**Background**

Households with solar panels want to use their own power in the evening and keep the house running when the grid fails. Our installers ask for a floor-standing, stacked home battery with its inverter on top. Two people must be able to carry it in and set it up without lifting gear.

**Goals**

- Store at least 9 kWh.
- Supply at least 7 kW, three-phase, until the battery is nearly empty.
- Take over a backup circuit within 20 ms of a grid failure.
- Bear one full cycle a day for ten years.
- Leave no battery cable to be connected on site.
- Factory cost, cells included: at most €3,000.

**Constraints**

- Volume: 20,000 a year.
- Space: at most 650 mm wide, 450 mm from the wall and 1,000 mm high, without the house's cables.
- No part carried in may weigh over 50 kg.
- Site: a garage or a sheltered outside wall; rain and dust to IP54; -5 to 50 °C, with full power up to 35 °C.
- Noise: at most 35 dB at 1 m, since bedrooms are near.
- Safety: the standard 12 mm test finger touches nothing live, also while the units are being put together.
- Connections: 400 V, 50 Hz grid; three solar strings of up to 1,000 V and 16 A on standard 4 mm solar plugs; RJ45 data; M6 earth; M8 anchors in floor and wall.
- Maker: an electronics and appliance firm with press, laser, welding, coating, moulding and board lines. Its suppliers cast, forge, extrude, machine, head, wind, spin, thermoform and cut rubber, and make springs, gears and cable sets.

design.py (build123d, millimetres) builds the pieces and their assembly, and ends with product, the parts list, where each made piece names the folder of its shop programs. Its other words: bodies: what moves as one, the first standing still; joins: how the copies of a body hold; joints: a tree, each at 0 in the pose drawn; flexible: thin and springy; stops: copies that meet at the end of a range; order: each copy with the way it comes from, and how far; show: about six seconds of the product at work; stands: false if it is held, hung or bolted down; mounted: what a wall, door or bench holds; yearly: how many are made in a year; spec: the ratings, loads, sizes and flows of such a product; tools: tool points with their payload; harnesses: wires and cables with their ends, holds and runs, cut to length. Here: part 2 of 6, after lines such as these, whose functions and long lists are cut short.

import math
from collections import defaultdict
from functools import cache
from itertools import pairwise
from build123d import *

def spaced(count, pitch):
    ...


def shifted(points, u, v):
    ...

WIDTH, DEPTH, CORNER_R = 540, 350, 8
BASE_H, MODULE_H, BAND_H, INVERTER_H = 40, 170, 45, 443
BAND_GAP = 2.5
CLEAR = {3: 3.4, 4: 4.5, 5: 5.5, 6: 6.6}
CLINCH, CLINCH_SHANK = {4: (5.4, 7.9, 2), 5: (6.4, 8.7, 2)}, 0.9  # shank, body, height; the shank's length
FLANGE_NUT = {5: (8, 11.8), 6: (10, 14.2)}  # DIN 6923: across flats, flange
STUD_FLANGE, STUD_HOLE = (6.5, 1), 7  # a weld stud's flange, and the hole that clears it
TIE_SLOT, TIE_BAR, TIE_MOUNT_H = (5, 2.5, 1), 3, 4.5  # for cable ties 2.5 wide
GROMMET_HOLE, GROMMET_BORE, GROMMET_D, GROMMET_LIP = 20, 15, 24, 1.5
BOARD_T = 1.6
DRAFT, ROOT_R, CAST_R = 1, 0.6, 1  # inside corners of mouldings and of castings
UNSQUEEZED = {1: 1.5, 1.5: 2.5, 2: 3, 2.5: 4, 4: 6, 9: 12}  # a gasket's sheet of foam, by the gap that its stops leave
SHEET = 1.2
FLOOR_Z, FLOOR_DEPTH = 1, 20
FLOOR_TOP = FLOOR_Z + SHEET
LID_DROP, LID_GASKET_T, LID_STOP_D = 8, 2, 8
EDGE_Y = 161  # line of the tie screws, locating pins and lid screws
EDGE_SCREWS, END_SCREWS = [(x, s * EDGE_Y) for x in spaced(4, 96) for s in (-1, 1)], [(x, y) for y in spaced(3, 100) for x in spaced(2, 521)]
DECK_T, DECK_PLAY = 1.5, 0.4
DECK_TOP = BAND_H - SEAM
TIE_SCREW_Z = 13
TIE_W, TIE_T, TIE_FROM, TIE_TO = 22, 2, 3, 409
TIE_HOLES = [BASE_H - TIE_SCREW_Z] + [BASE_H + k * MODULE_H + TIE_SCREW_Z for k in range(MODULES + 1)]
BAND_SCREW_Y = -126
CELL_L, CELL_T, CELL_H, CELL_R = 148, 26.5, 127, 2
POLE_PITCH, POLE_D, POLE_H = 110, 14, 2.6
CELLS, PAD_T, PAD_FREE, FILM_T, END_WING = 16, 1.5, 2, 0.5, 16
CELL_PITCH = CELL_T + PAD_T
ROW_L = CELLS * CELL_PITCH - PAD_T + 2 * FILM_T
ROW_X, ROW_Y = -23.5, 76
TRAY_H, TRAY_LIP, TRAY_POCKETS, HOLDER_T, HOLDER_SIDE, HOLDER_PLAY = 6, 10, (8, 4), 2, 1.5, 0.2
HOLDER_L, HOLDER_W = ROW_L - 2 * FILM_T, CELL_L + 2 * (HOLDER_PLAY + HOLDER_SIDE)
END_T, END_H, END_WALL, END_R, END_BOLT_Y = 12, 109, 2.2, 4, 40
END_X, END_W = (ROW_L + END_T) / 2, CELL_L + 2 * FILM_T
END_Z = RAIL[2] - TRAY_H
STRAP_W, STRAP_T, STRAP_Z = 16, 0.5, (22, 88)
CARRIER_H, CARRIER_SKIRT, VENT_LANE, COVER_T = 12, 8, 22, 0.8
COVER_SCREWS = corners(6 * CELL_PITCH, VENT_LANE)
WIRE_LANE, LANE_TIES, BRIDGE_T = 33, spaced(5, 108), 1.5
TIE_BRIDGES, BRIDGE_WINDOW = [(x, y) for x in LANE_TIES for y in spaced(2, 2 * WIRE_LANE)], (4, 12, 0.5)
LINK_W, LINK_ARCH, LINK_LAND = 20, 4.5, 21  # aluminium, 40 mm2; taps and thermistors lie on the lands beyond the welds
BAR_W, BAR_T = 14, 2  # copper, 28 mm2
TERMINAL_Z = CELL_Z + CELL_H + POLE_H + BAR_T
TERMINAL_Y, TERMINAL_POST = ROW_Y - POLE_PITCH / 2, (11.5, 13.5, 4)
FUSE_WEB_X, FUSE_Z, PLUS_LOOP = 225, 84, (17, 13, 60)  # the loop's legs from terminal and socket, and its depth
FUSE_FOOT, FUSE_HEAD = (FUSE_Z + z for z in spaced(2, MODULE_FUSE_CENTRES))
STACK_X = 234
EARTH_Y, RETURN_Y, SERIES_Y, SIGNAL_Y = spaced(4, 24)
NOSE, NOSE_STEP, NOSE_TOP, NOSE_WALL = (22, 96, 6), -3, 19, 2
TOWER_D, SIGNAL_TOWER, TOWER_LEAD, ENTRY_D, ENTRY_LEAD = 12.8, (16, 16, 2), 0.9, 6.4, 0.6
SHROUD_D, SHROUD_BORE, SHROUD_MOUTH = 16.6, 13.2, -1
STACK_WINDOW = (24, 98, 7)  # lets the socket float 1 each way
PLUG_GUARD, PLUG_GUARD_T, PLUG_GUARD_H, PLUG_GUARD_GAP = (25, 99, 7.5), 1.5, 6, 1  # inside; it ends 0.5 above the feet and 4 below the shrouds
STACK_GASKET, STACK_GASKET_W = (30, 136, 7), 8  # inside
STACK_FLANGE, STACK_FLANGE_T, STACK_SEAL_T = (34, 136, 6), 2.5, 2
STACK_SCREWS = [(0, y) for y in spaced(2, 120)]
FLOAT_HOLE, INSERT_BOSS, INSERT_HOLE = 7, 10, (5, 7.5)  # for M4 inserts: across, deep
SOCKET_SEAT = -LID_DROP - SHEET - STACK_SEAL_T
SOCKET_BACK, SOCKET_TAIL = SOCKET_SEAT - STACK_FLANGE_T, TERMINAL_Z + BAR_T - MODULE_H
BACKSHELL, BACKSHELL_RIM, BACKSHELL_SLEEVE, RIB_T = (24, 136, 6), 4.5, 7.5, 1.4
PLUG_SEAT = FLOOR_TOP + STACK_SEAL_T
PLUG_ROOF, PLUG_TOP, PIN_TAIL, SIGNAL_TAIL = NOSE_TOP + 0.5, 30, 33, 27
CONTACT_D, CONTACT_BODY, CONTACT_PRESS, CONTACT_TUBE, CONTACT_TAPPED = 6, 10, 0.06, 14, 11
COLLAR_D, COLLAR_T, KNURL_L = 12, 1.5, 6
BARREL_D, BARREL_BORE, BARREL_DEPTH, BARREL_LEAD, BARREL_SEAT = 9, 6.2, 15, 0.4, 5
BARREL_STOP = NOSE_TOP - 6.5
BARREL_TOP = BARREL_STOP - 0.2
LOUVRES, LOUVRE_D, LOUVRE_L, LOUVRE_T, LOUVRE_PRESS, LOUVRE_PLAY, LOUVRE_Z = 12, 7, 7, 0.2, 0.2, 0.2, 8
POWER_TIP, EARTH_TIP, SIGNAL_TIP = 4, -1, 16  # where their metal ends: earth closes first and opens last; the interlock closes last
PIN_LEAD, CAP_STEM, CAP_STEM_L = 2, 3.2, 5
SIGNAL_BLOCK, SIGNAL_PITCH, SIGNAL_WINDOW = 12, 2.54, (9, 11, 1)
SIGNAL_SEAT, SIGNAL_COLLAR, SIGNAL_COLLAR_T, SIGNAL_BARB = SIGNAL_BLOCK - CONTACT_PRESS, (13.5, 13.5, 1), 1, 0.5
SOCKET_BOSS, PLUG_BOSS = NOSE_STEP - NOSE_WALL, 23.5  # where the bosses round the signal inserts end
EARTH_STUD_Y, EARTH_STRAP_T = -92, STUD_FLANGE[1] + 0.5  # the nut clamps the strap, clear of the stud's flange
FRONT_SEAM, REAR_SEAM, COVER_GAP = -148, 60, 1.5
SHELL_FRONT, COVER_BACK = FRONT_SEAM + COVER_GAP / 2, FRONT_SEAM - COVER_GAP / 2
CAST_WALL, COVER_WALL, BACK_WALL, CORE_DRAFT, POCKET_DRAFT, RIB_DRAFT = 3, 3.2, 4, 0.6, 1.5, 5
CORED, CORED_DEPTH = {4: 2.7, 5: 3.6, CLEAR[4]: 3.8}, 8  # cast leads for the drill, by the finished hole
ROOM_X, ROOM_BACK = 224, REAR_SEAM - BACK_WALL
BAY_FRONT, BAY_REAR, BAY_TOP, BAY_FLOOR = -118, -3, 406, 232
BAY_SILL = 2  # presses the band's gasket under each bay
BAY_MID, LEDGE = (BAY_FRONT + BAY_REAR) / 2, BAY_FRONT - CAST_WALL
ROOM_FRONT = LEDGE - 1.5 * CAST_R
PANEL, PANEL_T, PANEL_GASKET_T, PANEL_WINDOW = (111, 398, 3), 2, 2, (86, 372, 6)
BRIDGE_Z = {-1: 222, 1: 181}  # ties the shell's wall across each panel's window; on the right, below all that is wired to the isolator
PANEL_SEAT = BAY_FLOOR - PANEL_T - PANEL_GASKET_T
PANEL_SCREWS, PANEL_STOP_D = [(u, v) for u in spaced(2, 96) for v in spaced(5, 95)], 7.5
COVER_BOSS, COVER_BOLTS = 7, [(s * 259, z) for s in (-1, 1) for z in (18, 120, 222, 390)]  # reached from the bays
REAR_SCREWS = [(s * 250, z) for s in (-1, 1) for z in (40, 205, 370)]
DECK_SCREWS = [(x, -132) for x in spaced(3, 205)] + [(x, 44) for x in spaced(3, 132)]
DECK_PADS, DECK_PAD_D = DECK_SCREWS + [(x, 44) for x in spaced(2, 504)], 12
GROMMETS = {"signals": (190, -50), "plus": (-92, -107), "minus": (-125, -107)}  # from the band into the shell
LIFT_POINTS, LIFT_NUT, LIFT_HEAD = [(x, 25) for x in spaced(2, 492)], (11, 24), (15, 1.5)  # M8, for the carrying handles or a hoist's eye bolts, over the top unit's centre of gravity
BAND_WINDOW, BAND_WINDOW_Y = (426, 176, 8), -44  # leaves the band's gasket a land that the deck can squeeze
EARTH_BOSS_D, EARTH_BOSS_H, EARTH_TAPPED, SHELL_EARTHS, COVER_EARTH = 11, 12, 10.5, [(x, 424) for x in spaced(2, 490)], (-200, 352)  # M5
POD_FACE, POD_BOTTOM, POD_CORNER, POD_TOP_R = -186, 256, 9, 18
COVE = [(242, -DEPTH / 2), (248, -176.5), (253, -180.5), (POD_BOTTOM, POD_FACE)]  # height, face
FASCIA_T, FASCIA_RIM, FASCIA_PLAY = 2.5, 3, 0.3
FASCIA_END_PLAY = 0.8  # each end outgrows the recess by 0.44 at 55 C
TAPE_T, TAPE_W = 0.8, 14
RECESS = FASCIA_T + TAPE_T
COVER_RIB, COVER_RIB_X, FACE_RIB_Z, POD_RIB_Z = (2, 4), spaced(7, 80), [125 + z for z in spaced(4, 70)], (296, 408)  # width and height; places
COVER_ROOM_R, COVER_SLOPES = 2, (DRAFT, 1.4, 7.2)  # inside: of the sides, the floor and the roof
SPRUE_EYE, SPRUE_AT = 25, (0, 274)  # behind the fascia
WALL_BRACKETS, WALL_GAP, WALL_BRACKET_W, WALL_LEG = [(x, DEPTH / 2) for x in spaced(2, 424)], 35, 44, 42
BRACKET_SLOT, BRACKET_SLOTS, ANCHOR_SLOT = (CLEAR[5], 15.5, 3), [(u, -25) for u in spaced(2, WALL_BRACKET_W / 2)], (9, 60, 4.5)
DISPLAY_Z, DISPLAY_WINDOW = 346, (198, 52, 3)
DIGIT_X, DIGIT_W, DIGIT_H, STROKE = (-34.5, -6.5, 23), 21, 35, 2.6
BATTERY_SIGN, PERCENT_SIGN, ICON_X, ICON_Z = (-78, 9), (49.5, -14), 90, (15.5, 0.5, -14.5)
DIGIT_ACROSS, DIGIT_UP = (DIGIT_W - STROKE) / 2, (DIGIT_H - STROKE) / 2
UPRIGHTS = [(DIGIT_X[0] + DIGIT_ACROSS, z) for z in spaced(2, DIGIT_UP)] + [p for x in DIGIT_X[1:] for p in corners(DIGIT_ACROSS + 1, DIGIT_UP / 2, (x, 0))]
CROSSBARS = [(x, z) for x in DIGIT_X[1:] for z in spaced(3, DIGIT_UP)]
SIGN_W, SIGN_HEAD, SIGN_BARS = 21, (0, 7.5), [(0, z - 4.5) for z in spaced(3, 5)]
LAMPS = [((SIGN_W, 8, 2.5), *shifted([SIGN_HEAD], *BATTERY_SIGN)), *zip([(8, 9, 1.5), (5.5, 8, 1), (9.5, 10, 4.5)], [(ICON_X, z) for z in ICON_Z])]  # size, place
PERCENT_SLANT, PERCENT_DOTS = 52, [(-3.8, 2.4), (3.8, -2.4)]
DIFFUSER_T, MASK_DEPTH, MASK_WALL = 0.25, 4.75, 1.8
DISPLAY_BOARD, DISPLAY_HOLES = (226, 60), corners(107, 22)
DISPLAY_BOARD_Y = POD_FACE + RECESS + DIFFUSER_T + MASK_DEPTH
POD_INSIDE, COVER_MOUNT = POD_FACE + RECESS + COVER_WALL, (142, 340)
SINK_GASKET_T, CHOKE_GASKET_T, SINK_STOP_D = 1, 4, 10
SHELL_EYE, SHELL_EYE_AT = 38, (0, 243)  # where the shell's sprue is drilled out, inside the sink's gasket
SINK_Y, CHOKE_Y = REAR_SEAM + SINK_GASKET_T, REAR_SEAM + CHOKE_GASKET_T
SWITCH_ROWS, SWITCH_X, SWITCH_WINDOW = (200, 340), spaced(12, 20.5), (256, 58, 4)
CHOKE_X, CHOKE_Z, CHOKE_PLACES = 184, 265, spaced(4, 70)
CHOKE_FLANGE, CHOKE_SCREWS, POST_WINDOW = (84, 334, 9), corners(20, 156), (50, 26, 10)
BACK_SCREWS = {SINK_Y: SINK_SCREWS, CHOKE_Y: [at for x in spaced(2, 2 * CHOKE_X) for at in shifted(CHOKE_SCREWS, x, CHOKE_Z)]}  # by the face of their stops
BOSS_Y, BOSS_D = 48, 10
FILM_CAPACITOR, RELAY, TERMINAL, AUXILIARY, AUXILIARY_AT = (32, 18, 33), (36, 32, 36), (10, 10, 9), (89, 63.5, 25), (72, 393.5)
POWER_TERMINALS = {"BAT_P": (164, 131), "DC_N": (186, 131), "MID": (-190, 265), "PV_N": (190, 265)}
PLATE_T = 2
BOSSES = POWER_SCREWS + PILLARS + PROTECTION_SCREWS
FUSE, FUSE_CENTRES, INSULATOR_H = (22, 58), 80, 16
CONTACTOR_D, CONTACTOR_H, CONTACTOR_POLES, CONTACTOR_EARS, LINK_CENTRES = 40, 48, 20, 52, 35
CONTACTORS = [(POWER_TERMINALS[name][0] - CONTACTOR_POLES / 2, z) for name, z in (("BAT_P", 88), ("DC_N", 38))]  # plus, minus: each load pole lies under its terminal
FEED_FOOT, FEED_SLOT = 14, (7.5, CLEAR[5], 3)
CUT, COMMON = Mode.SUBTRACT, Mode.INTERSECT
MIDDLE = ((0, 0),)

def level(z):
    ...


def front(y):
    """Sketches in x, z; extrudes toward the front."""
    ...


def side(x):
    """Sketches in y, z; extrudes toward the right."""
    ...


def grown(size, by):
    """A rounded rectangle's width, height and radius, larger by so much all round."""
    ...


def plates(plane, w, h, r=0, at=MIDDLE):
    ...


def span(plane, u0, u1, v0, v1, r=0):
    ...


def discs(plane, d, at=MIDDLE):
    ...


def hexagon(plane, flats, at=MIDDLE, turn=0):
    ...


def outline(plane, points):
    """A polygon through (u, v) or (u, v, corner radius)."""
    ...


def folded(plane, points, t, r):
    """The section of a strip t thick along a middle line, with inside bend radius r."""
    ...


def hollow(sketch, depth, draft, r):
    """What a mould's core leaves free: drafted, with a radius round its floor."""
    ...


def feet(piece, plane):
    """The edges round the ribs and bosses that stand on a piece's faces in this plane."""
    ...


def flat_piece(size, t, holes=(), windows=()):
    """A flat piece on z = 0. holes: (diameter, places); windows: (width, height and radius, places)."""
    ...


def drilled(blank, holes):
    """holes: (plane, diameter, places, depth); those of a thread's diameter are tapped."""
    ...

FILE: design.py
def make_band_deck():
    """Its top is z = 0. The side flanges slip down inside the floor pan, and the band's screws draw them against it."""
    x, y, top = WIDTH / 2 - 2 * SHEET - DECK_PLAY - DECK_T / 2, DEPTH / 2 - SHEET - DECK_PLAY - DECK_T / 2, -DECK_T / 2
    screw_z = TIE_SCREW_Z - DECK_TOP
    with BuildPart() as deck:
        extrude(folded(front(0), [(-x, screw_z - 7), (-x, top), (x, top), (x, screw_z - 7)], DECK_T, DECK_T), DEPTH / 2 - CORNER_R, both=True)
        extrude(folded(side(0), [(-y, -16), (-y, top), (y, top), (y, -16)], DECK_T, DECK_T), WIDTH / 2 - CORNER_R - 1, both=True)
        extrude(discs(side(0), CLINCH[4][0], [(EDGE_Y, screw_z), (BAND_SCREW_Y, screw_z)]), WIDTH, both=True, mode=CUT)
        extrude(discs(level(0), CLEAR[5], DECK_SCREWS), -DECK_T, mode=CUT)
        extrude(discs(level(0), GROMMET_HOLE, GROMMETS.values()), -DECK_T, mode=CUT)
    return deck.part


def make_band_gasket():
    """Covers the joint between deck and wall, and seals under the shell's edge, outside its screws and openings."""
    return flat_piece((WIDTH, DEPTH, CORNER_R), UNSQUEEZED[BAND_GAP], [(DECK_PAD_D + 2 * CAST_R, DECK_PADS)], [(BAND_WINDOW, [(0, BAND_WINDOW_Y)])])


def make_contact_shield():
    return flat_piece((48, 110, 4), COVER_T)


def make_tie_strip():
    return flat_piece((TIE_W, TIE_TO - TIE_FROM, 8), TIE_T, [(CLEAR[5], [(0, z - (TIE_FROM + TIE_TO) / 2) for z in TIE_HOLES])])


def make_wall_bracket():
    """Screwed on top of the rear cover at z = 0. Its leg's slot opens downward: it drops over an M8 anchor that is in the wall already, and a spanner reaches the nut from above."""
    mid, far = TIE_T / 2, WALL_GAP - TIE_T / 2
    with BuildPart() as bracket:
        extrude(folded(side(0), [(-WALL_LEG, mid), (far, mid), (far, -WALL_LEG)], TIE_T, TIE_T), WALL_BRACKET_W / 2, both=True)
        extrude(plates(level(0), *BRACKET_SLOT, BRACKET_SLOTS), TIE_T, mode=CUT)
        extrude(plates(front(WALL_GAP), *ANCHOR_SLOT, [(0, -WALL_LEG)]), TIE_T, mode=CUT)
    return bracket.part


# ---------------------------------------------------------------- Cell row
def make_cell():
    with BuildPart() as cell:
        extrude(plates(level(0), CELL_T, CELL_L, CELL_R), CELL_H)
        chamfer(cell.edges().filter_by(Plane.XY), 0.5)
        extrude(discs(level(CELL_H), POLE_D, [(0, y) for y in spaced(2, POLE_PITCH)]), POLE_H)
        extrude(plates(level(CELL_H), 10, 24, 5), -1, mode=CUT)  # burst vent
    return cell.part


def make_cell_pad():
    """Foam. A row is pressed to its length, which squeezes its fifteen pads by 7.5; they give 13.5 more,
    for cells 0.3 off their thickness (4.8 a row) and 2% of swelling (8.5)."""
    return flat_piece((CELL_L - 1, CELL_H - 1, 3), PAD_FREE)


def make_end_insulator():
    """Lies against the end plate at x = 0. Its wings fold round the end cell, and its tongue reaches down to the floor."""
    y, mid = (CELL_L + FILM_T) / 2, -FILM_T / 2
    with BuildPart() as sheet:
        extrude(folded(level(0), [(-END_WING, -y), (mid, -y), (mid, y), (-END_WING, y)], FILM_T, CELL_R / 2), CELL_H - 1)
        extrude(span(side(0), 2 * CELL_R - y, y - 2 * CELL_R, -TRAY_H, TRAY_H, CELL_R), -FILM_T)
    return sheet.part


def make_end_plate():
    """An extrusion with seven voids and two bolt ports; the straps run round its +x side."""
    x, y, port = END_T / 2, END_W / 2, 3.5 + END_WALL
    with BuildPart() as plate:
        extrude(outline(level(0), [(-x, -y, 0.5), (x, -y, END_R), (x, y, END_R), (-x, y, 0.5)]), END_H)
        extrude(discs(level(0), 7, [(0, -END_BOLT_Y), (0, END_BOLT_Y)]), END_H, mode=CUT)
        for y0, y1, voids in ((END_WALL - y, -END_BOLT_Y - port, 2), (port - END_BOLT_Y, END_BOLT_Y - port, 3), (END_BOLT_Y + port, y - END_WALL, 2)):
            pitch = (y1 - y0 + END_WALL) / voids
            extrude(plates(level(0), END_T - 2 * END_WALL, pitch - END_WALL, 2, [(0, (y0 + y1) / 2 + v) for v in spaced(voids, pitch)]), END_H, mode=CUT)
    return plate.part


def make_row_strap():
    inside = (ROW_L + 2 * END_T, END_W, END_R)
    return flat_piece(grown(inside, STRAP_T), STRAP_W, windows=[(inside, MIDDLE)])


def holder_channel(z, height, short=END_WING):
    """A floor with two drafted walls along it, which take the cells between them and stop short of its ends."""
    foot = CELL_L / 2 + HOLDER_PLAY
    lip = foot + abs(height) * math.tan(math.radians(DRAFT))
    with BuildPart() as channel:
        extrude(plates(level(z), HOLDER_L - 2 * short, HOLDER_W), height, taper=DRAFT)
        extrude(plates(level(z), HOLDER_L, HOLDER_W), -math.copysign(HOLDER_T, height))
        extrude(outline(side(0), [(-lip, z + height), (-foot, z, ROOT_R), (foot, z, ROOT_R), (lip, z + height)]), HOLDER_L, both=True, mode=CUT)
    return channel.part


def make_cell_tray():
    """The cells stand on z = 0; a grid of ribs holds them clear of the steel floor."""
    pitch = [(size - RIB_T) / count for size, count in zip((HOLDER_L, HOLDER_W), TRAY_POCKETS)]
    pocket = hollow(plates(level(-TRAY_H), pitch[0] - RIB_T, pitch[1] - RIB_T, 1), TRAY_H - HOLDER_T, DRAFT, ROOT_R)
    with BuildPart() as tray:
        add(holder_channel(0, TRAY_LIP))
        extrude(plates(level(-HOLDER_T), HOLDER_L, HOLDER_W), HOLDER_T - TRAY_H, taper=DRAFT)
        with GridLocations(*pitch, *TRAY_POCKETS):
            add(pocket, mode=CUT)
    return tray.part


def make_busbar_carrier():
    """Lies on the cells at z = 0: pole windows, partitions between the links, two wire lanes with tie bridges, a gas lane, and at each end a post that keeps the terminal's nut from turning."""
    cells, pole, (flats, flange) = spaced(CELLS, CELL_PITCH), POLE_PITCH / 2, FLANGE_NUT[5]
    posts, post_foot = [(-END_X, pole), (END_X, pole)], END_Z + END_H - CELL_H
    partitions = [(x, -pole) for x in spaced(CELLS // 2 - 1, 2 * CELL_PITCH)] + [(x, pole) for x in spaced(CELLS // 2, 2 * CELL_PITCH)]
    with BuildPart() as carrier:
        add(holder_channel(0, -CARRIER_SKIRT))
        add(holder_channel(HOLDER_T, CARRIER_H - HOLDER_T))
        extrude(plates(level(0), 2 * END_X + 16, 18, 3, [(0, pole)]), HOLDER_T)
        extrude(plates(level(HOLDER_T), HOLDER_L - 4, HOLDER_SIDE, at=[(0, -VENT_LANE), (0, VENT_LANE)]), CARRIER_H - HOLDER_T, taper=DRAFT)
        extrude(plates(level(HOLDER_T), HOLDER_SIDE, LINK_W + 2, at=partitions), 6, taper=DRAFT)
        extrude(discs(level(HOLDER_T), 6.4, COVER_SCREWS), CARRIER_H - HOLDER_T, taper=DRAFT)
        extrude(plates(level(0), *TERMINAL_POST, posts), post_foot, taper=DRAFT)
        fillet(feet(carrier, level(0)) + feet(carrier, level(HOLDER_T)), ROOT_R)
        extrude(discs(level(CARRIER_H), 2.3, COVER_SCREWS), HOLDER_T - CARRIER_H, taper=DRAFT / 2, mode=CUT)
        extrude(discs(level(POLE_H), flange + 0.4, posts), -1, mode=CUT)
        extrude(hexagon(level(POLE_H), flats - CONTACT_PRESS, posts, 30), -5, mode=CUT)
        add(hollow(discs(level(POLE_H), 7, posts), post_foot + HOLDER_T - POLE_H, DRAFT, ROOT_R), mode=CUT)
        extrude(discs(level(0), POLE_D + 2, [(x, y) for x in cells for y in (-pole, pole)]), HOLDER_T, mode=CUT)
        extrude(plates(level(0), 13, 28, 3, [(x, 0) for x in cells]), HOLDER_T, mode=CUT)
        extrude(plates(level(0), *BRIDGE_WINDOW, at=TIE_BRIDGES), HOLDER_T, mode=CUT)
        extrude(plates(level(HOLDER_T), BRIDGE_WINDOW[0] + 4, TIE_BAR, at=TIE_BRIDGES), BRIDGE_T)
    return carrier.part


def make_busbar_cover():
    return flat_piece((HOLDER_L, HOLDER_W, 3), COVER_T, [(CLEAR[3], COVER_SCREWS)])


def make_cell_link():
    """The arch gives as the cells swell; the holes show the poles to the welding laser's camera."""
    length, mid = CELL_PITCH + LINK_W, BAR_T / 2
    section = [(-length / 2, mid), (-LINK_ARCH, mid), (0, mid + LINK_ARCH), (LINK_ARCH, mid), (length / 2, mid)]
    with BuildPart() as link:
        extrude(folded(front(0), section, BAR_T, BAR_T), LINK_W / 2, both=True)
        fillet([edge for edge in link.edges().filter_by(Axis.Z) if abs(edge.center().X) > LINK_LAND], 3)
        extrude(discs(level(0), 4, [(x, 0) for x in spaced(2, CELL_PITCH)]), BAR_T, mode=CUT)
    return link.part


def make_terminal_bar():
    """From the terminal post at the origin to the end cell's pole."""
    reach = END_X - spaced(CELLS, CELL_PITCH)[-1]
    with BuildPart() as bar:
        extrude(span(level(0), -reach - LINK_W / 2, BAR_W / 2, -LINK_W / 2, LINK_W / 2, 3), BAR_T)
        extrude(discs(level(0), CLEAR[5]), BAR_T, mode=CUT)
        extrude(discs(level(0), 4, [(-reach, 0)]), BAR_T, mode=CUT)
    return bar.part


# ---------------------------------------------------------------- Copper bars
def flat_bar(centres):
    return flat_piece((centres + BAR_W, BAR_W, 3), BAR_T, [(CLEAR[5], [(x, 0) for x in spaced(2, centres)])])


def stepped_bar(centres, web, rise, t=BAR_T):
    """A Z from a hole at the origin to one at x = centres, which lies higher by rise."""
    with BuildPart() as bar:
        section = [(-BAR_W / 2, t / 2), (web, t / 2), (web, rise + t / 2), (centres + BAR_W / 2, rise + t / 2)]
        extrude(folded(front(0), section, t, t), BAR_W / 2, both=True)
        with Locations((0, 0), (centres, 0)):
            Hole(CLEAR[5] / 2)
    return bar.part


def make_row_link():
    return flat_bar(2 * TERMINAL_Y)


def make_bridge_bar():
    return flat_bar(SERIES_Y - RETURN_Y)


PLUS_REACH = (STACK_X - ROW_X - END_X, SERIES_Y - TERMINAL_Y)


def make_plus_lead():
    """From the rear row's terminal at the origin to the socket. Its loop gives every way, so that the socket floats and the cell's pole is spared."""
    (near, beyond, depth), reach, half, mid = PLUS_LOOP, math.hypot(*PLUS_REACH), BAR_W / 2, BAR_T / 2
    section = [(-half, mid), (near, mid), (near, -depth), (reach + beyond, -depth), (reach + beyond, mid), (reach - half, mid)]
    with BuildPart() as lead:
        extrude(folded(front(0), section, BAR_T, BAR_T), half, both=True)
        extrude(discs(level(0), CLEAR[5], [(0, 0), (reach, 0)]), BAR_T, mode=CUT)
    return lead.part


def make_minus_lead():
    """From the series pin at the origin up and across to the foot of the module's fuse."""
    x, y, z, half = FUSE_WEB_X - STACK_X, -TERMINAL_Y - SERIES_Y, FUSE_FOOT - PIN_TAIL, BAR_W / 2
    with BuildPart() as lead:
        extrude(folded(front(0), [(half, BAR_T / 2), (x, BAR_T / 2), (x, z)], BAR_T, BAR_T), half, both=True)
        extrude(span(side(x), y - half, half, z - half, z + half, 3), BAR_T / 2, both=True)
        extrude(discs(level(0), CLEAR[5]), BAR_T, mode=CUT)
        extrude(discs(side(x), CLEAR[5], [(y, z)]), BAR_T, both=True, mode=CUT)
    return lead.part


def make_fuse_lead():
    """From the front row's terminal at the origin down to the head of the module's fuse."""
    x, z, half, mid = FUSE_WEB_X - ROW_X - END_X, FUSE_HEAD - TERMINAL_Z, BAR_W / 2, BAR_T / 2
    with BuildPart() as lead:
        extrude(folded(front(0), [(-half, mid), (x / 2, mid), (x, z + 10), (x, z - half)], BAR_T, BAR_T), half, both=True)
        extrude(discs(level(0), CLEAR[5]), BAR_T, mode=CUT)
        extrude(discs(side(x), CLEAR[5], [(0, z)]), BAR_T, both=True, mode=CUT)
    return lead.part


def make_through_bar():
    """Joins a pin to the socket above it, for return and earth."""
    top, web = MODULE_H + SOCKET_TAIL - PIN_TAIL - BAR_T / 2, 15
    with BuildPart() as bar:
        extrude(folded(front(0), [(-BAR_W / 2, BAR_T / 2), (web, BAR_T / 2), (web, top), (-BAR_W / 2, top)], BAR_T, BAR_T), BAR_W / 2, both=True)
        Hole(CLEAR[5] / 2)
    return bar.part


def make_earth_strap():
    centres, drop = EARTH_Y - EARTH_STUD_Y, PIN_TAIL - EARTH_STRAP_T - FLOOR_TOP
    with BuildPart() as strap:
        add(stepped_bar(centres, centres - 16, -drop, EARTH_STRAP_T))
        with Locations((centres, 0)):
            Hole(STUD_HOLE / 2)
    return strap.part


def feed_bar(contactor, terminal):
    """From a terminal of the power board, at the origin, to its contactor's load pole; the slot takes up their places."""
    centres, rise = POWER_TERMINALS[terminal][1] - contactor[1], PLATE_T + CONTACTOR_H - BOARD_T - TERMINAL[2]
    with BuildPart() as bar:
        add(stepped_bar(centres, FEED_FOOT, rise))
        extrude(plates(level(rise), *FEED_SLOT, [(centres, 0)]), BAR_T, mode=CUT)
    return bar.part


def make_plus_feed():
    return feed_bar(CONTACTORS[0], "BAT_P")


def make_minus_feed():
    return feed_bar(CONTACTORS[1], "DC_N")


def make_contactor_link():
    return stepped_bar(LINK_CENTRES, 18, CONTACTOR_H - INSULATOR_H - BAR_T)


# ---------------------------------------------------------------- Stack connector
CONTACTS = [(0, EARTH_Y), (0, RETURN_Y), (0, SERIES_Y)]
SIGNALS = [(u, v) for u in spaced(3, SIGNAL_PITCH) for v in spaced(4, SIGNAL_PITCH)]


def make_socket_housing():
    """A hollow nose on a flange, with a chamber and a tower for each contact. The live barrels end 6.7 down in the towers, out of a finger's reach."""
    block, (width, length, r) = [(0, SIGNAL_Y)], grown(NOSE, -NOSE_WALL)
    walls = [-(length + RIB_T) / 2, *spaced(3, RETURN_Y - EARTH_Y), (length + RIB_T) / 2]
    neck = TOWER_D / 2 - (NOSE_TOP - NOSE_STEP) * math.tan(math.radians(DRAFT / 2))
    with BuildPart() as tower:
        revolve(outline(Plane.XZ, [(0, NOSE_STEP), (TOWER_D / 2, NOSE_STEP), (neck, NOSE_TOP - 2 * TOWER_LEAD), (neck - TOWER_LEAD, NOSE_TOP), (0, NOSE_TOP)]), Axis.Z)
    with BuildPart() as housing:
        extrude(plates(level(SOCKET_BACK), *STACK_FLANGE), STACK_FLANGE_T)
        extrude(plates(level(SOCKET_SEAT), *NOSE), NOSE_STEP - SOCKET_SEAT, taper=DRAFT / 2)
        chamfer(housing.edges().group_by(Axis.Z)[-1], TOWER_LEAD)
        with Locations(*CONTACTS):
            add(tower.part)
        extrude(plates(level(NOSE_STEP), *SIGNAL_TOWER, block), NOSE_TOP - NOSE_STEP, taper=DRAFT / 2)
        fillet(feet(housing, level(NOSE_STEP)) + feet(housing, level(SOCKET_SEAT)), ROOT_R)
        for y0, y1 in pairwise(walls):
            ends = [(y0 + RIB_T / 2, r if y0 == walls[0] else 1), (y1 - RIB_T / 2, r if y1 == walls[-1] else 1)]
            chamber = [(width / 2, *end) for end in ends] + [(-width / 2, *end) for end in ends[::-1]]
            add(hollow(outline(level(SOCKET_BACK), chamber), SOCKET_BOSS - SOCKET_BACK, DRAFT / 2, ROOT_R), mode=CUT)
        extrude(discs(level(SOCKET_BACK), INSERT_BOSS + 0.4, STACK_SCREWS), STACK_FLANGE_T, mode=CUT)
        extrude(discs(level(BARREL_STOP), BARREL_D - CONTACT_PRESS, CONTACTS), -BARREL_SEAT, mode=CUT)
        extrude(discs(level(BARREL_STOP - BARREL_SEAT), BARREL_D + 0.2, CONTACTS), SOCKET_BOSS - BARREL_STOP + BARREL_SEAT, taper=-DRAFT / 2, mode=CUT)
        extrude(discs(level(BARREL_STOP), ENTRY_D, CONTACTS), NOSE_TOP - BARREL_STOP, taper=-DRAFT / 2, mode=CUT)
        extrude(discs(level(NOSE_TOP), ENTRY_D + 2 * ENTRY_LEAD, CONTACTS), -2 * ENTRY_LEAD, taper=30, mode=CUT)
        extrude(plates(level(NOSE_TOP), SIGNAL_SEAT, SIGNAL_SEAT, ROOT_R, block), -BARREL_SEAT, mode=CUT)
        extrude(plates(level(SOCKET_BOSS), SIGNAL_BLOCK + 0.5, SIGNAL_BLOCK + 0.5, ROOT_R, block), NOSE_TOP - BARREL_SEAT - SOCKET_BOSS, taper=DRAFT / 2, mode=CUT)
    return housing.part


def make_socket_backshell():
    """Carries the contacts on their collars. Its two bosses reach through the housing's flange, so that the float screws hold both."""
    under, (hole, depth) = SOCKET_BACK - STACK_FLANGE_T, INSERT_HOLE
    with BuildPart() as shell:
        extrude(plates(level(SOCKET_BACK), *BACKSHELL), -STACK_FLANGE_T - BACKSHELL_RIM, taper=DRAFT)
        add(hollow(plates(level(under - BACKSHELL_RIM), *grown(BACKSHELL, -RIB_T)), BACKSHELL_RIM, DRAFT, ROOT_R), mode=CUT)
        extrude(discs(level(under), CONTACT_TUBE, CONTACTS), -BACKSHELL_SLEEVE, taper=DRAFT)
        extrude(discs(level(under), INSERT_BOSS - 1, STACK_SCREWS), -BACKSHELL_RIM, taper=DRAFT)
        extrude(discs(level(SOCKET_BACK), INSERT_BOSS - 1, STACK_SCREWS), STACK_FLANGE_T, taper=DRAFT)
        fillet(feet(shell, level(under)) + feet(shell, level(SOCKET_BACK)), ROOT_R)
        add(hollow(discs(level(SOCKET_SEAT), hole, STACK_SCREWS), -depth, 0, ROOT_R), mode=CUT)
        extrude(discs(level(SOCKET_BACK), CONTACT_BODY - CONTACT_PRESS, CONTACTS), -KNURL_L, mode=CUT)
        extrude(discs(level(SOCKET_BACK - KNURL_L), CONTACT_BODY + 0.2, CONTACTS), -KNURL_L, taper=-DRAFT, mode=CUT)
        extrude(plates(level(under), *SIGNAL_WINDOW, [(0, SIGNAL_Y)]), STACK_FLANGE_T, mode=CUT)
    return shell.part


def make_plug_housing():
    """A cup, open downward, with a shroud round each pin: it takes a tower of the socket, and is too narrow for a finger."""
    cup, roof, block, (hole, depth) = grown(NOSE, 0.4), PLUG_ROOF + STACK_FLANGE_T, [(0, SIGNAL_Y)], INSERT_HOLE
    with BuildPart() as housing:
        extrude(plates(level(PLUG_SEAT), *STACK_FLANGE), STACK_FLANGE_T)
        extrude(plates(level(PLUG_SEAT), *grown(cup, NOSE_WALL)), roof - PLUG_SEAT, taper=DRAFT)
        extrude(discs(level(roof), CONTACT_TUBE, CONTACTS), PLUG_TOP - roof, taper=DRAFT)
        extrude(plates(level(roof), *grown((SIGNAL_BLOCK, SIGNAL_BLOCK, 0), NOSE_WALL), block), PLUG_BOSS - roof, taper=DRAFT)
        extrude(discs(level(PLUG_SEAT), INSERT_BOSS, STACK_SCREWS), depth + NOSE_WALL, taper=DRAFT)
        fillet(feet(housing, level(roof)) + feet(housing, level(PLUG_SEAT + STACK_FLANGE_T)), ROOT_R)
        add(hollow(plates(level(PLUG_SEAT), *cup), PLUG_ROOF - PLUG_SEAT, DRAFT, ROOT_R), mode=CUT)
        extrude(discs(level(PLUG_ROOF), SHROUD_D, CONTACTS), SHROUD_MOUTH - PLUG_ROOF, taper=DRAFT / 2)
        fillet(feet(housing, level(PLUG_ROOF)), ROOT_R)
        extrude(discs(level(SHROUD_MOUTH), SHROUD_BORE, CONTACTS), PLUG_ROOF + COLLAR_T - SHROUD_MOUTH, taper=DRAFT / 2, mode=CUT)
        extrude(discs(level(SHROUD_MOUTH), SHROUD_BORE + ENTRY_LEAD, CONTACTS), ENTRY_LEAD, taper=30, mode=CUT)
        extrude(discs(level(PLUG_SEAT), hole, STACK_SCREWS), depth, mode=CUT)
        extrude(discs(level(PLUG_ROOF + COLLAR_T), CONTACT_BODY - CONTACT_PRESS, CONTACTS), KNURL_L, mode=CUT)
        extrude(discs(level(PLUG_ROOF + COLLAR_T + KNURL_L), CONTACT_BODY + 0.2, CONTACTS), KNURL_L, taper=-DRAFT, mode=CUT)
        extrude(plates(level(PLUG_ROOF), SIGNAL_BLOCK + 0.1, SIGNAL_BLOCK + 0.1, ROOT_R, block), PLUG_TOP, mode=CUT)
        extrude(plates(level(PLUG_ROOF), *grown(SIGNAL_COLLAR, 0.2), block), SIGNAL_COLLAR_T, taper=DRAFT, mode=CUT)
    return housing.part


def contact_profile(tip, tail, lead=PIN_LEAD):
    r, body, collar, seat = CONTACT_D / 2, CONTACT_BODY / 2, COLLAR_D / 2, PLUG_ROOF + COLLAR_T
    return [(0, tip), (r - lead / 2, tip), (r, tip + lead), (r, PLUG_ROOF), (collar, PLUG_ROOF), (collar, seat), (body, seat), (body, tail - 0.5), (body - 0.2, tail), (0, tail)]


def contact_hole(tail):
    return [(level(tail), 5, MIDDLE, -CONTACT_TAPPED)]


def contact_pin(profile, holes):
    """Pressed into the plug from below: its collar takes the mating force, and a knurl the torque of the bar's M5 screw."""
    with BuildPart() as pin:
        revolve(outline(Plane.XZ, profile), Axis.Z)
    return drilled(pin.part, holes)


POWER_PIN, POWER_PIN_HOLES = contact_profile(POWER_TIP, PIN_TAIL, lead=0.4), contact_hole(PIN_TAIL) + [(level(POWER_TIP), CAP_STEM, MIDDLE, CAP_STEM_L + 1)]


def make_power_pin():
    return contact_pin(POWER_PIN, POWER_PIN_HOLES)


def make_pin_cap():
    """The insulating tip of a power pin; it ends level with the shroud."""
    r, stem, end = CONTACT_D / 2 - 0.1, (CAP_STEM + CONTACT_PRESS) / 2, POWER_TIP + CAP_STEM_L
    with BuildPart() as cap:
        revolve(outline(Plane.XZ, [(0, SHROUD_MOUTH), (r - PIN_LEAD / 2, SHROUD_MOUTH), (r - 0.1, SHROUD_MOUTH + PIN_LEAD), (r, POWER_TIP),
                                   (stem, POWER_TIP), (stem, end - 0.8), (stem - 0.2, end), (0, end)]), Axis.Z)
    return cap.part


def make_earth_pin():
    tail = PIN_TAIL - EARTH_STRAP_T
    return contact_pin(contact_profile(EARTH_TIP, tail), contact_hole(tail))


SOCKET_HOLE = [(level(SOCKET_TAIL), 5, MIDDLE, CONTACT_TAPPED)]


def socket_profile():
    """The outside, from the mouth to the tail."""
    r, body, collar, step = BARREL_D / 2, CONTACT_BODY / 2, COLLAR_D / 2, SOCKET_BACK + COLLAR_T
    return [(r - 0.3, BARREL_TOP), (r, BARREL_TOP - 0.8), (r, step), (collar, step), (collar, SOCKET_BACK), (body, SOCKET_BACK), (body, SOCKET_TAIL)]


def make_socket_contact():
    """A barrel with a groove for the louvre band, knurled behind its collar; tapped M5 for the bar."""
    bore, floor = BARREL_BORE / 2, BARREL_TOP - BARREL_DEPTH
    inside = [(0, SOCKET_TAIL), (0, floor - 0.36 * bore), (bore, floor), (bore, BARREL_TOP - BARREL_LEAD), (bore + BARREL_LEAD, BARREL_TOP)]
    with BuildPart() as socket:
        revolve(outline(Plane.XZ, socket_profile() + inside), Axis.Z)
        extrude(discs(level(LOUVRE_Z), LOUVRE_D), (LOUVRE_L + LOUVRE_PLAY) / 2, both=True, mode=CUT)
    return drilled(socket.part, SOCKET_HOLE)


def make_louvre_band():
    """Two rings joined by bowed louvres, which spring against the pin."""
    ring, waist, end = (LOUVRE_D - LOUVRE_T) / 2, (CONTACT_D + LOUVRE_T) / 2 - LOUVRE_PRESS, LOUVRE_L / 2
    middle = [(ring, -end), (ring, 1 - end), (waist, 0), (ring, end - 1), (ring, end)]
    with BuildPart() as band:
        revolve(outline(Plane.XZ, shifted(middle, LOUVRE_T / 2, 0) + shifted(middle[::-1], -LOUVRE_T / 2, 0)), Axis.Z)
        with PolarLocations(ring, LOUVRES):
            Box(2, 0.5, LOUVRE_L - 1.8, mode=CUT)
    return band.part


def make_signal_plug():
    """Its collar takes the mating force, and two barbs the pull."""
    half = SIGNAL_BLOCK / 2
    with BuildPart() as plug:
        extrude(plates(level(PLUG_ROOF), SIGNAL_BLOCK, SIGNAL_BLOCK, ROOT_R), SIGNAL_TAIL - PLUG_ROOF)
        extrude(plates(level(PLUG_ROOF), *SIGNAL_COLLAR), SIGNAL_COLLAR_T)
        extrude(outline(front(0), [(-half - SIGNAL_BARB, PLUG_BOSS), (half + SIGNAL_BARB, PLUG_BOSS), (half, PLUG_BOSS + 3), (-half, PLUG_BOSS + 3)]), 2, both=True)
        extrude(plates(level(PLUG_ROOF), 0.64, 0.64, at=SIGNALS), SIGNAL_TIP - PLUG_ROOF)
    return plug.part


def make_signal_socket():
    """Stands on the backshell, with its collar under the housing's boss."""
    with BuildPart() as socket:
        extrude(plates(level(NOSE_TOP), SIGNAL_BLOCK, SIGNAL_BLOCK, ROOT_R), SOCKET_BACK - NOSE_TOP)
        extrude(plates(level(SOCKET_BOSS), *SIGNAL_COLLAR), -SIGNAL_COLLAR_T)
        extrude(plates(level(NOSE_TOP), 0.7, 0.7, at=SIGNALS), -8, mode=CUT)
    return socket.part


def make_connector_seal():
    return flat_piece(STACK_FLANGE, UNSQUEEZED[STACK_SEAL_T], [(FLOAT_HOLE, STACK_SCREWS)], [(STACK_WINDOW, MIDDLE)])

def make_plug_guard():
    """A steel rim under the floor: where a unit is set down on rough ground, it takes the weight in place of the plug's shrouds."""
    seam = (4 * PLUG_GUARD_T, PLUG_GUARD_GAP), [(PLUG_GUARD[0] / 2, 0)]
    return flat_piece(grown(PLUG_GUARD, PLUG_GUARD_T), PLUG_GUARD_H, windows=[(PLUG_GUARD, MIDDLE), seam])


def make_stack_gasket():
    """Rings the connector, the plug's guard and the heads of the float screws; a notch clears the lid's screw."""
    notch = LID_STOP_D + 2, [(END_SCREWS[-1][0] - STACK_X, 0)]
    return flat_piece(grown(STACK_GASKET, STACK_GASKET_W), UNSQUEEZED[LID_DROP + FLOOR_Z], [notch], [(STACK_GASKET, MIDDLE)])


# ---------------------------------------------------------------- Inverter shells
def roof_hollow(s):
    """Keeps the walls even over the bay of side s. It is cored from the back, outside the sealed room, and drains there."""
    section = span(front(REAR_SEAM), s * (ROOM_X + 1), s * (WIDTH / 2 - CAST_WALL), BAY_TOP + CAST_WALL, INVERTER_H - CAST_WALL, 4)
    return hollow(section, REAR_SEAM - BAY_FRONT, CORE_DRAFT, ROOT_R)


def shell_casting():
    """Cored from the front. Slides form top, bottom and both sides with their bays. Wherever a screw passes a gasket, a pad stops the squeeze."""
    half, wall = WIDTH / 2, CAST_WALL
    inner = wall + 0.5
    window_w, window_h, window_r = PANEL_WINDOW
    ribs = [wall / 2] + [z for x, z in REAR_SCREWS if x > 0] + [BAY_TOP + wall / 2]
    with BuildSketch(front(SHELL_FRONT)) as mouth:
        add(span(Plane.XY, wall - half, half - wall, wall, INVERTER_H - wall, 3))
        add(cover_pads(Plane.XY), mode=CUT)
        fillet(mouth.vertices().filter_by_position(Axis.Y, 3 * wall, BAY_TOP).filter_by(lambda corner: abs(corner.X) > abs(COVER_BOLTS[0][0])), 1.5 * CAST_R)
    with BuildPart() as pockets:  # behind the bays; bosses on the ribs between them take the rear cover's screws
        for s in (-1, 1):
            for z0, z1 in pairwise(ribs):
                add(hollow(span(front(REAR_SEAM), s * (ROOM_X + 2), s * (half - wall), z0 + wall / 2, z1 - wall / 2, 2.5), REAR_SEAM - BAY_REAR - wall, DRAFT, 1))
        extrude(discs(front(REAR_SEAM), COVER_BOSS, REAR_SCREWS), REAR_SEAM - BAY_REAR, taper=-CORE_DRAFT, mode=CUT)
    with BuildPart() as shell:
        extrude(span(front(REAR_SEAM), -half, half, 0, INVERTER_H, 1), REAR_SEAM - SHELL_FRONT)
        add(hollow(mouth.sketch, SHELL_FRONT - LEDGE, CORE_DRAFT, CAST_R), mode=CUT)
        add(hollow(span(front(ROOM_FRONT), -ROOM_X, ROOM_X, inner, INVERTER_H - inner, 4), ROOM_FRONT - ROOM_BACK, CORE_DRAFT, 1.5), mode=CUT)
        for s in (-1, 1):
            add(hollow(span(side(s * half), BAY_FRONT, BAY_REAR, BAY_SILL, BAY_TOP, 2.5), s * (PANEL_SEAT - half), POCKET_DRAFT, 0.8), mode=CUT)
            extrude(discs(side(s * PANEL_SEAT), PANEL_STOP_D, shifted(PANEL_SCREWS, BAY_MID, BAY_TOP / 2)), s * PANEL_GASKET_T, taper=3)
            fillet(feet(shell, side(s * PANEL_SEAT)), ROOT_R)
            for end, bridge in zip(spaced(2, window_h), spaced(2, 10)):
                extrude(span(side(s * PANEL_SEAT), BAY_MID - window_w / 2, BAY_MID + window_w / 2, BAY_TOP / 2 + end, BRIDGE_Z[s] + bridge, window_r), -s * 8, taper=3, mode=CUT)
        for y, at in BACK_SCREWS.items():
            extrude(discs(front(REAR_SEAM), SINK_STOP_D, at), REAR_SEAM - y, taper=5)
        fillet(feet(shell, front(REAR_SEAM)), ROOT_R)
        add([pockets.part, roof_hollow(-1), roof_hollow(1)], mode=CUT)
        extrude(discs(front(SHELL_FRONT), COVER_BOSS - 0.2, COVER_BOLTS), COVER_GAP, taper=5)
        extrude(discs(front(ROOM_BACK), BOSS_D, BOSSES), ROOM_BACK - BOSS_Y, taper=3)
        extrude(discs(front(LEDGE), EARTH_BOSS_D, SHELL_EARTHS), EARTH_BOSS_H, taper=2)
        extrude(discs(level(0), DECK_PAD_D, DECK_PADS), -BAND_GAP, taper=5)
        fillet(feet(shell, front(ROOM_BACK)) + feet(shell, front(LEDGE)) + feet(shell, level(0)), CAST_R)
        extrude(discs(front(BOSS_Y), CORED[4], BOSSES), -CORED_DEPTH, taper=2, mode=CUT)
        extrude(discs(front(LEDGE - EARTH_BOSS_H), CORED[5], SHELL_EARTHS), -EARTH_TAPPED, taper=2, mode=CUT)
        extrude(discs(front(COVER_BACK), CORED[CLEAR[4]], COVER_BOLTS), -CORED_DEPTH, taper=2, mode=CUT)
        extrude(plates(front(ROOM_BACK), *SWITCH_WINDOW, at=[(0, z) for z in SWITCH_ROWS]), -BACK_WALL, taper=4, mode=CUT)
        extrude(plates(front(ROOM_BACK), *POST_WINDOW, at=[(s * CHOKE_X, CHOKE_Z + z) for s in (-1, 1) for z in CHOKE_PLACES]), -BACK_WALL, taper=4, mode=CUT)
        extrude(plates(front(BAY_FRONT), 20, 10, 4, [(x + math.copysign(5, x), z) for x, z in COVER_BOLTS]), -2, mode=CUT)  # flat seats for the bolts' heads
        extrude(discs(level(0), GROMMET_D + 3, GROMMETS.values()), 7, taper=3, mode=CUT)  # wide of the leads, which the deck's grommets guide
    return shell.part


SHELL_HOLES = [
    (front(CHOKE_Y), SHELL_EYE, [SHELL_EYE_AT], CHOKE_Y - ROOM_BACK),
    *[(side(s * (BAY_FLOOR - PANEL_T)), 4, shifted(PANEL_SCREWS, BAY_MID, BAY_TOP / 2), -s * 9.5) for s in (-1, 1)],
    (front(BOSS_Y), 4, BOSSES, -9),
    (front(LEDGE - EARTH_BOSS_H), 5, SHELL_EARTHS, -EARTH_TAPPED),
    *[(front(y), CLEAR[5], at, y - ROOM_BACK) for y, at in BACK_SCREWS.items()],
    (front(REAR_SEAM), 4, REAR_SCREWS, 10),
    (front(COVER_BACK), CLEAR[4], COVER_BOLTS, COVER_BACK - BAY_FRONT - 2),
    (level(INVERTER_H), LIFT_NUT[0], LIFT_POINTS, -8),
    (level(-BAND_GAP), 5, DECK_SCREWS, 10),
]


def make_middle_shell():
    return drilled(shell_casting(), SHELL_HOLES)


def cover_pads(plane):
    """A boss for each of the cover's bolts, tied to the wall by a rib."""
    return discs(plane, COVER_BOSS, COVER_BOLTS) + plates(plane, 14, 2.5, at=[(x + math.copysign(7, x), z) for x, z in COVER_BOLTS])


def cover_plan(z, face, inset=0):
    """The front cover's outline seen from above, with its draft and its two round corners."""
    x = WIDTH / 2 - inset
    narrow = x - (COVER_BACK - face) * math.tan(math.radians(DRAFT))
    return outline(level(z), [(x, COVER_BACK), (-x, COVER_BACK), (-narrow, face, CORNER_R - inset), (narrow, face, CORNER_R - inset)])


def pod_profile(inset, top_inset=None):
    """The pod seen from the side: its face curves over into the top."""
    top = INVERTER_H - (COVER_BACK - POD_FACE) * math.tan(math.radians(DRAFT))
    points = [(POD_FACE + inset, -1), (POD_FACE + inset, top - inset, POD_TOP_R - inset), (COVER_BACK, INVERTER_H - (top_inset or inset)), (COVER_BACK, -1)]
    return outline(side(0), points)


def cover_core(y):
    """A section of the die's core, which rounds the cover's inside corners."""
    sides, floor, roof = (COVER_WALL - 0.02 + (COVER_BACK - y) * math.tan(math.radians(slope)) for slope in COVER_SLOPES)
    return span(front(y), sides - WIDTH / 2, WIDTH / 2 - sides, floor, INVERTER_H - roof, COVER_ROOM_R).face()


def fascia_outline(play=0, end_play=0):
    x = WIDTH / 2 - FASCIA_RIM - end_play
    return span(front(POD_FACE + POD_TOP_R - 2 - play), -x, x, POD_BOTTOM + FASCIA_RIM + play, INVERTER_H + 10, POD_CORNER - FASCIA_RIM)


def rib_grid(y, xs, zs):
    """Crossed ribs on the inside of the cover, on a skin that lies in its wall."""
    w, height = COVER_RIB
    with BuildPart() as grid:
        extrude(span(front(y), xs[0] - 2 * w, xs[-1] + 2 * w, zs[0] - 2 * w, zs[-1] + 2 * w), COVER_WALL / 2)
        extrude(span(front(y + height), xs[0] - w / 2, xs[-1] + w / 2, zs[0] - w / 2, zs[-1] + w / 2, 2 * w), height, taper=-RIB_DRAFT)
        fillet(feet(grid, front(y)), CAST_R)
        add([hollow(span(front(y + height), x0 + w / 2, x1 - w / 2, z0 + w / 2, z1 - w / 2, w), height, RIB_DRAFT, CAST_R) for x0, x1 in pairwise(xs) for z0, z1 in pairwise(zs)], mode=CUT)
    return grid.part


def cover_casting():
    """The plain face, the cove, and the pod with the fascia's recess."""
    half, wall = WIDTH / 2, COVER_WALL
    (cove_foot, face), above = COVE[0], INVERTER_H + POD_CORNER + 1
    with BuildSketch(front(COVER_BACK)) as pads:
        add(cover_pads(Plane.XY))
        fillet(pads.vertices().filter_by(lambda corner: abs(corner.X) < half - wall), 1.5 * CAST_R)
    with BuildPart() as room:
        extrude(cover_plan(0, face + wall, wall), above)
        extrude(span(front(face + wall), CORNER_R + 1 - half, half - CORNER_R - 1, cove_foot, above), face + wall - POD_INSIDE, taper=3)
        add(hollow(cover_plan(above, POD_INSIDE, wall), POD_BOTTOM + 4 - above, 0, CAST_R))
        slope = [(COVER_BACK, wall), (face + wall, wall + 0.6, 1.5), (face + wall, cove_foot + 3), (POD_INSIDE, POD_BOTTOM + 2), (POD_INSIDE, above), (COVER_BACK, above)]
        extrude(outline(side(0), slope), half, both=True, mode=COMMON)
        extrude(pod_profile(RECESS + wall, wall), half, both=True, mode=COMMON)
        loft([cover_core(COVER_BACK), cover_core(POD_FACE)], mode=COMMON)
        extrude(pads.sketch, COVER_BACK - POD_FACE, taper=-CORE_DRAFT, mode=CUT)
        fillet(room.edges(Select.NEW).filter_by_position(Axis.Y, POD_FACE, COVER_BACK - 1), ROOT_R)
    with BuildPart() as recess:
        extrude(fascia_outline(), POD_TOP_R, taper=-DRAFT)
        extrude(pod_profile(RECESS), half, both=True, mode=CUT)
        floor = recess.edges().filter_by(Axis.X).filter_by_position(Axis.Y, POD_FACE, COVER_BACK).filter_by_position(Axis.Z, 0, INVERTER_H)
        fillet([floor.first, floor.last], TAPE_T)
    with BuildPart() as cover:
        extrude(cover_plan(0, face), cove_foot)
        loft([cover_plan(z, y).face() for z, y in COVE])
        extrude(cover_plan(POD_BOTTOM, POD_FACE), 2 * POD_CORNER)
        extrude(span(front(COVER_BACK), -half, half, POD_BOTTOM, above, POD_CORNER), COVER_BACK - POD_FACE, taper=DRAFT)
        extrude(pod_profile(0), WIDTH, both=True, mode=COMMON)
        split(bisect_by=Plane((0, COVER_BACK, 0)).rotated((-DRAFT, 0, 0)), keep=Keep.TOP)
        add(room.part, mode=CUT)
        add(recess.part, mode=CUT)
        extrude(discs(front(POD_INSIDE), 8, shifted(DISPLAY_HOLES, 0, DISPLAY_Z)), POD_INSIDE - DISPLAY_BOARD_Y, taper=4)
        extrude(discs(front(POD_INSIDE), EARTH_BOSS_D, [COVER_EARTH]), -EARTH_BOSS_H, taper=2)
        fillet(feet(cover, front(POD_INSIDE)), CAST_R)
        add(rib_grid(face + wall, COVER_RIB_X, FACE_RIB_Z))
        add(rib_grid(POD_INSIDE, [x for x in COVER_RIB_X if abs(x) > DISPLAY_BOARD[0] / 2], POD_RIB_Z))
        extrude(plates(front(POD_FACE + RECESS), *DISPLAY_WINDOW, at=[(0, DISPLAY_Z)]), -wall, taper=-4, mode=CUT)
        extrude(discs(front(COVER_BACK), CORED[4], COVER_BOLTS), CORED_DEPTH, taper=2, mode=CUT)
        extrude(discs(front(POD_INSIDE + EARTH_BOSS_H), CORED[5], [COVER_EARTH]), EARTH_TAPPED, taper=2, mode=CUT)
    return cover.part


COVER_HOLES = [
    (front(DISPLAY_BOARD_Y), 3, shifted(DISPLAY_HOLES, 0, DISPLAY_Z), DIFFUSER_T + MASK_DEPTH),
    (front(COVER_BACK), 4, COVER_BOLTS, 12),
    (front(POD_INSIDE + EARTH_BOSS_H), 5, [COVER_EARTH], EARTH_TAPPED),
    (front(POD_FACE), SPRUE_EYE, [SPRUE_AT], -RECESS - 2 * COVER_WALL),
]


def make_front_cover():
    return drilled(cover_casting(), COVER_HOLES)


def make_cover_gasket():
    """Lies between two milled lands; its push bows the cover's long edges by 0.15."""
    x, t = WIDTH / 2 - 0.3, UNSQUEEZED[COVER_GAP]
    with BuildPart() as opening:
        extrude(span(front(0), 4 - x, x - 4, 4.3, INVERTER_H - 4.3, 3), t)
        extrude(plates(front(0), 24, 14, 7, [(u + math.copysign(5, u), z) for u, z in COVER_BOLTS]), t, mode=CUT)  # ears that hang on the stops
    with BuildPart() as gasket:
        extrude(span(front(0), -x, x, 0.3, INVERTER_H - 0.3, 1), t)
        add(opening.part, mode=CUT)
        extrude(discs(front(0), COVER_BOSS, COVER_BOLTS), t, mode=CUT)
    return gasket.part


def display_signs(plane):
    """Two and a half digits, percent sign, battery sign and three status lamps."""
    with BuildSketch(plane) as signs:
        with Locations(*UPRIGHTS):
            SlotOverall(DIGIT_UP - STROKE, STROKE, rotation=90)
        with Locations(*CROSSBARS):
            SlotOverall(2 * DIGIT_ACROSS - STROKE, STROKE)
        with Locations(*shifted(SIGN_BARS, *BATTERY_SIGN)):
            SlotOverall(SIGN_W, STROKE)
        with Locations(PERCENT_SIGN):
            SlotOverall(13, 1.6, rotation=PERCENT_SLANT)
            with Locations(*PERCENT_DOTS):
                Circle(2)
        for size, at in LAMPS:
            with Locations(at):
                RectangleRounded(*size)
    return signs.sketch


def make_fascia():
    """One unbroken face of smoked polycarbonate. It passes a fifth of the light, so that only the lit signs show."""
    with BuildPart() as fascia:
        extrude(fascia_outline(FASCIA_PLAY, FASCIA_END_PLAY), POD_TOP_R, taper=DRAFT / 2)
        extrude(pod_profile(0), WIDTH, both=True, mode=COMMON)
        extrude(pod_profile(FASCIA_T), WIDTH, both=True, mode=CUT)
    return fascia.part


def make_fascia_tape():
    """Foam, adhesive on both sides: it seals the display and the sprue's eye, holds the diffuser, and lets the fascia grow with heat. The display's centre is the origin."""
    x, low, high = WIDTH / 2 - FASCIA_RIM - 1.5, POD_BOTTOM + FASCIA_RIM + 1 - DISPLAY_Z, INVERTER_H - POD_TOP_R - 1 - DISPLAY_Z
    with BuildPart() as tape:
        extrude(span(level(0), -x, x, low, high, POD_CORNER - FASCIA_RIM), TAPE_T)
        extrude(plates(level(0), *grown(DISPLAY_WINDOW, -3)), TAPE_T, mode=CUT)
        for s in (-1, 1):
            extrude(span(level(0), s * (DISPLAY_BOARD[0] / 2 + TAPE_W), s * (x - TAPE_W), low + TAPE_W, high - TAPE_W, 5), TAPE_T, mode=CUT)
    return tape.part


def make_diffuser():
    """Frosted film between mask and fascia, too thin to lead light from one cell to the next."""
    return flat_piece(grown(DISPLAY_WINDOW, -0.5), DIFFUSER_T)
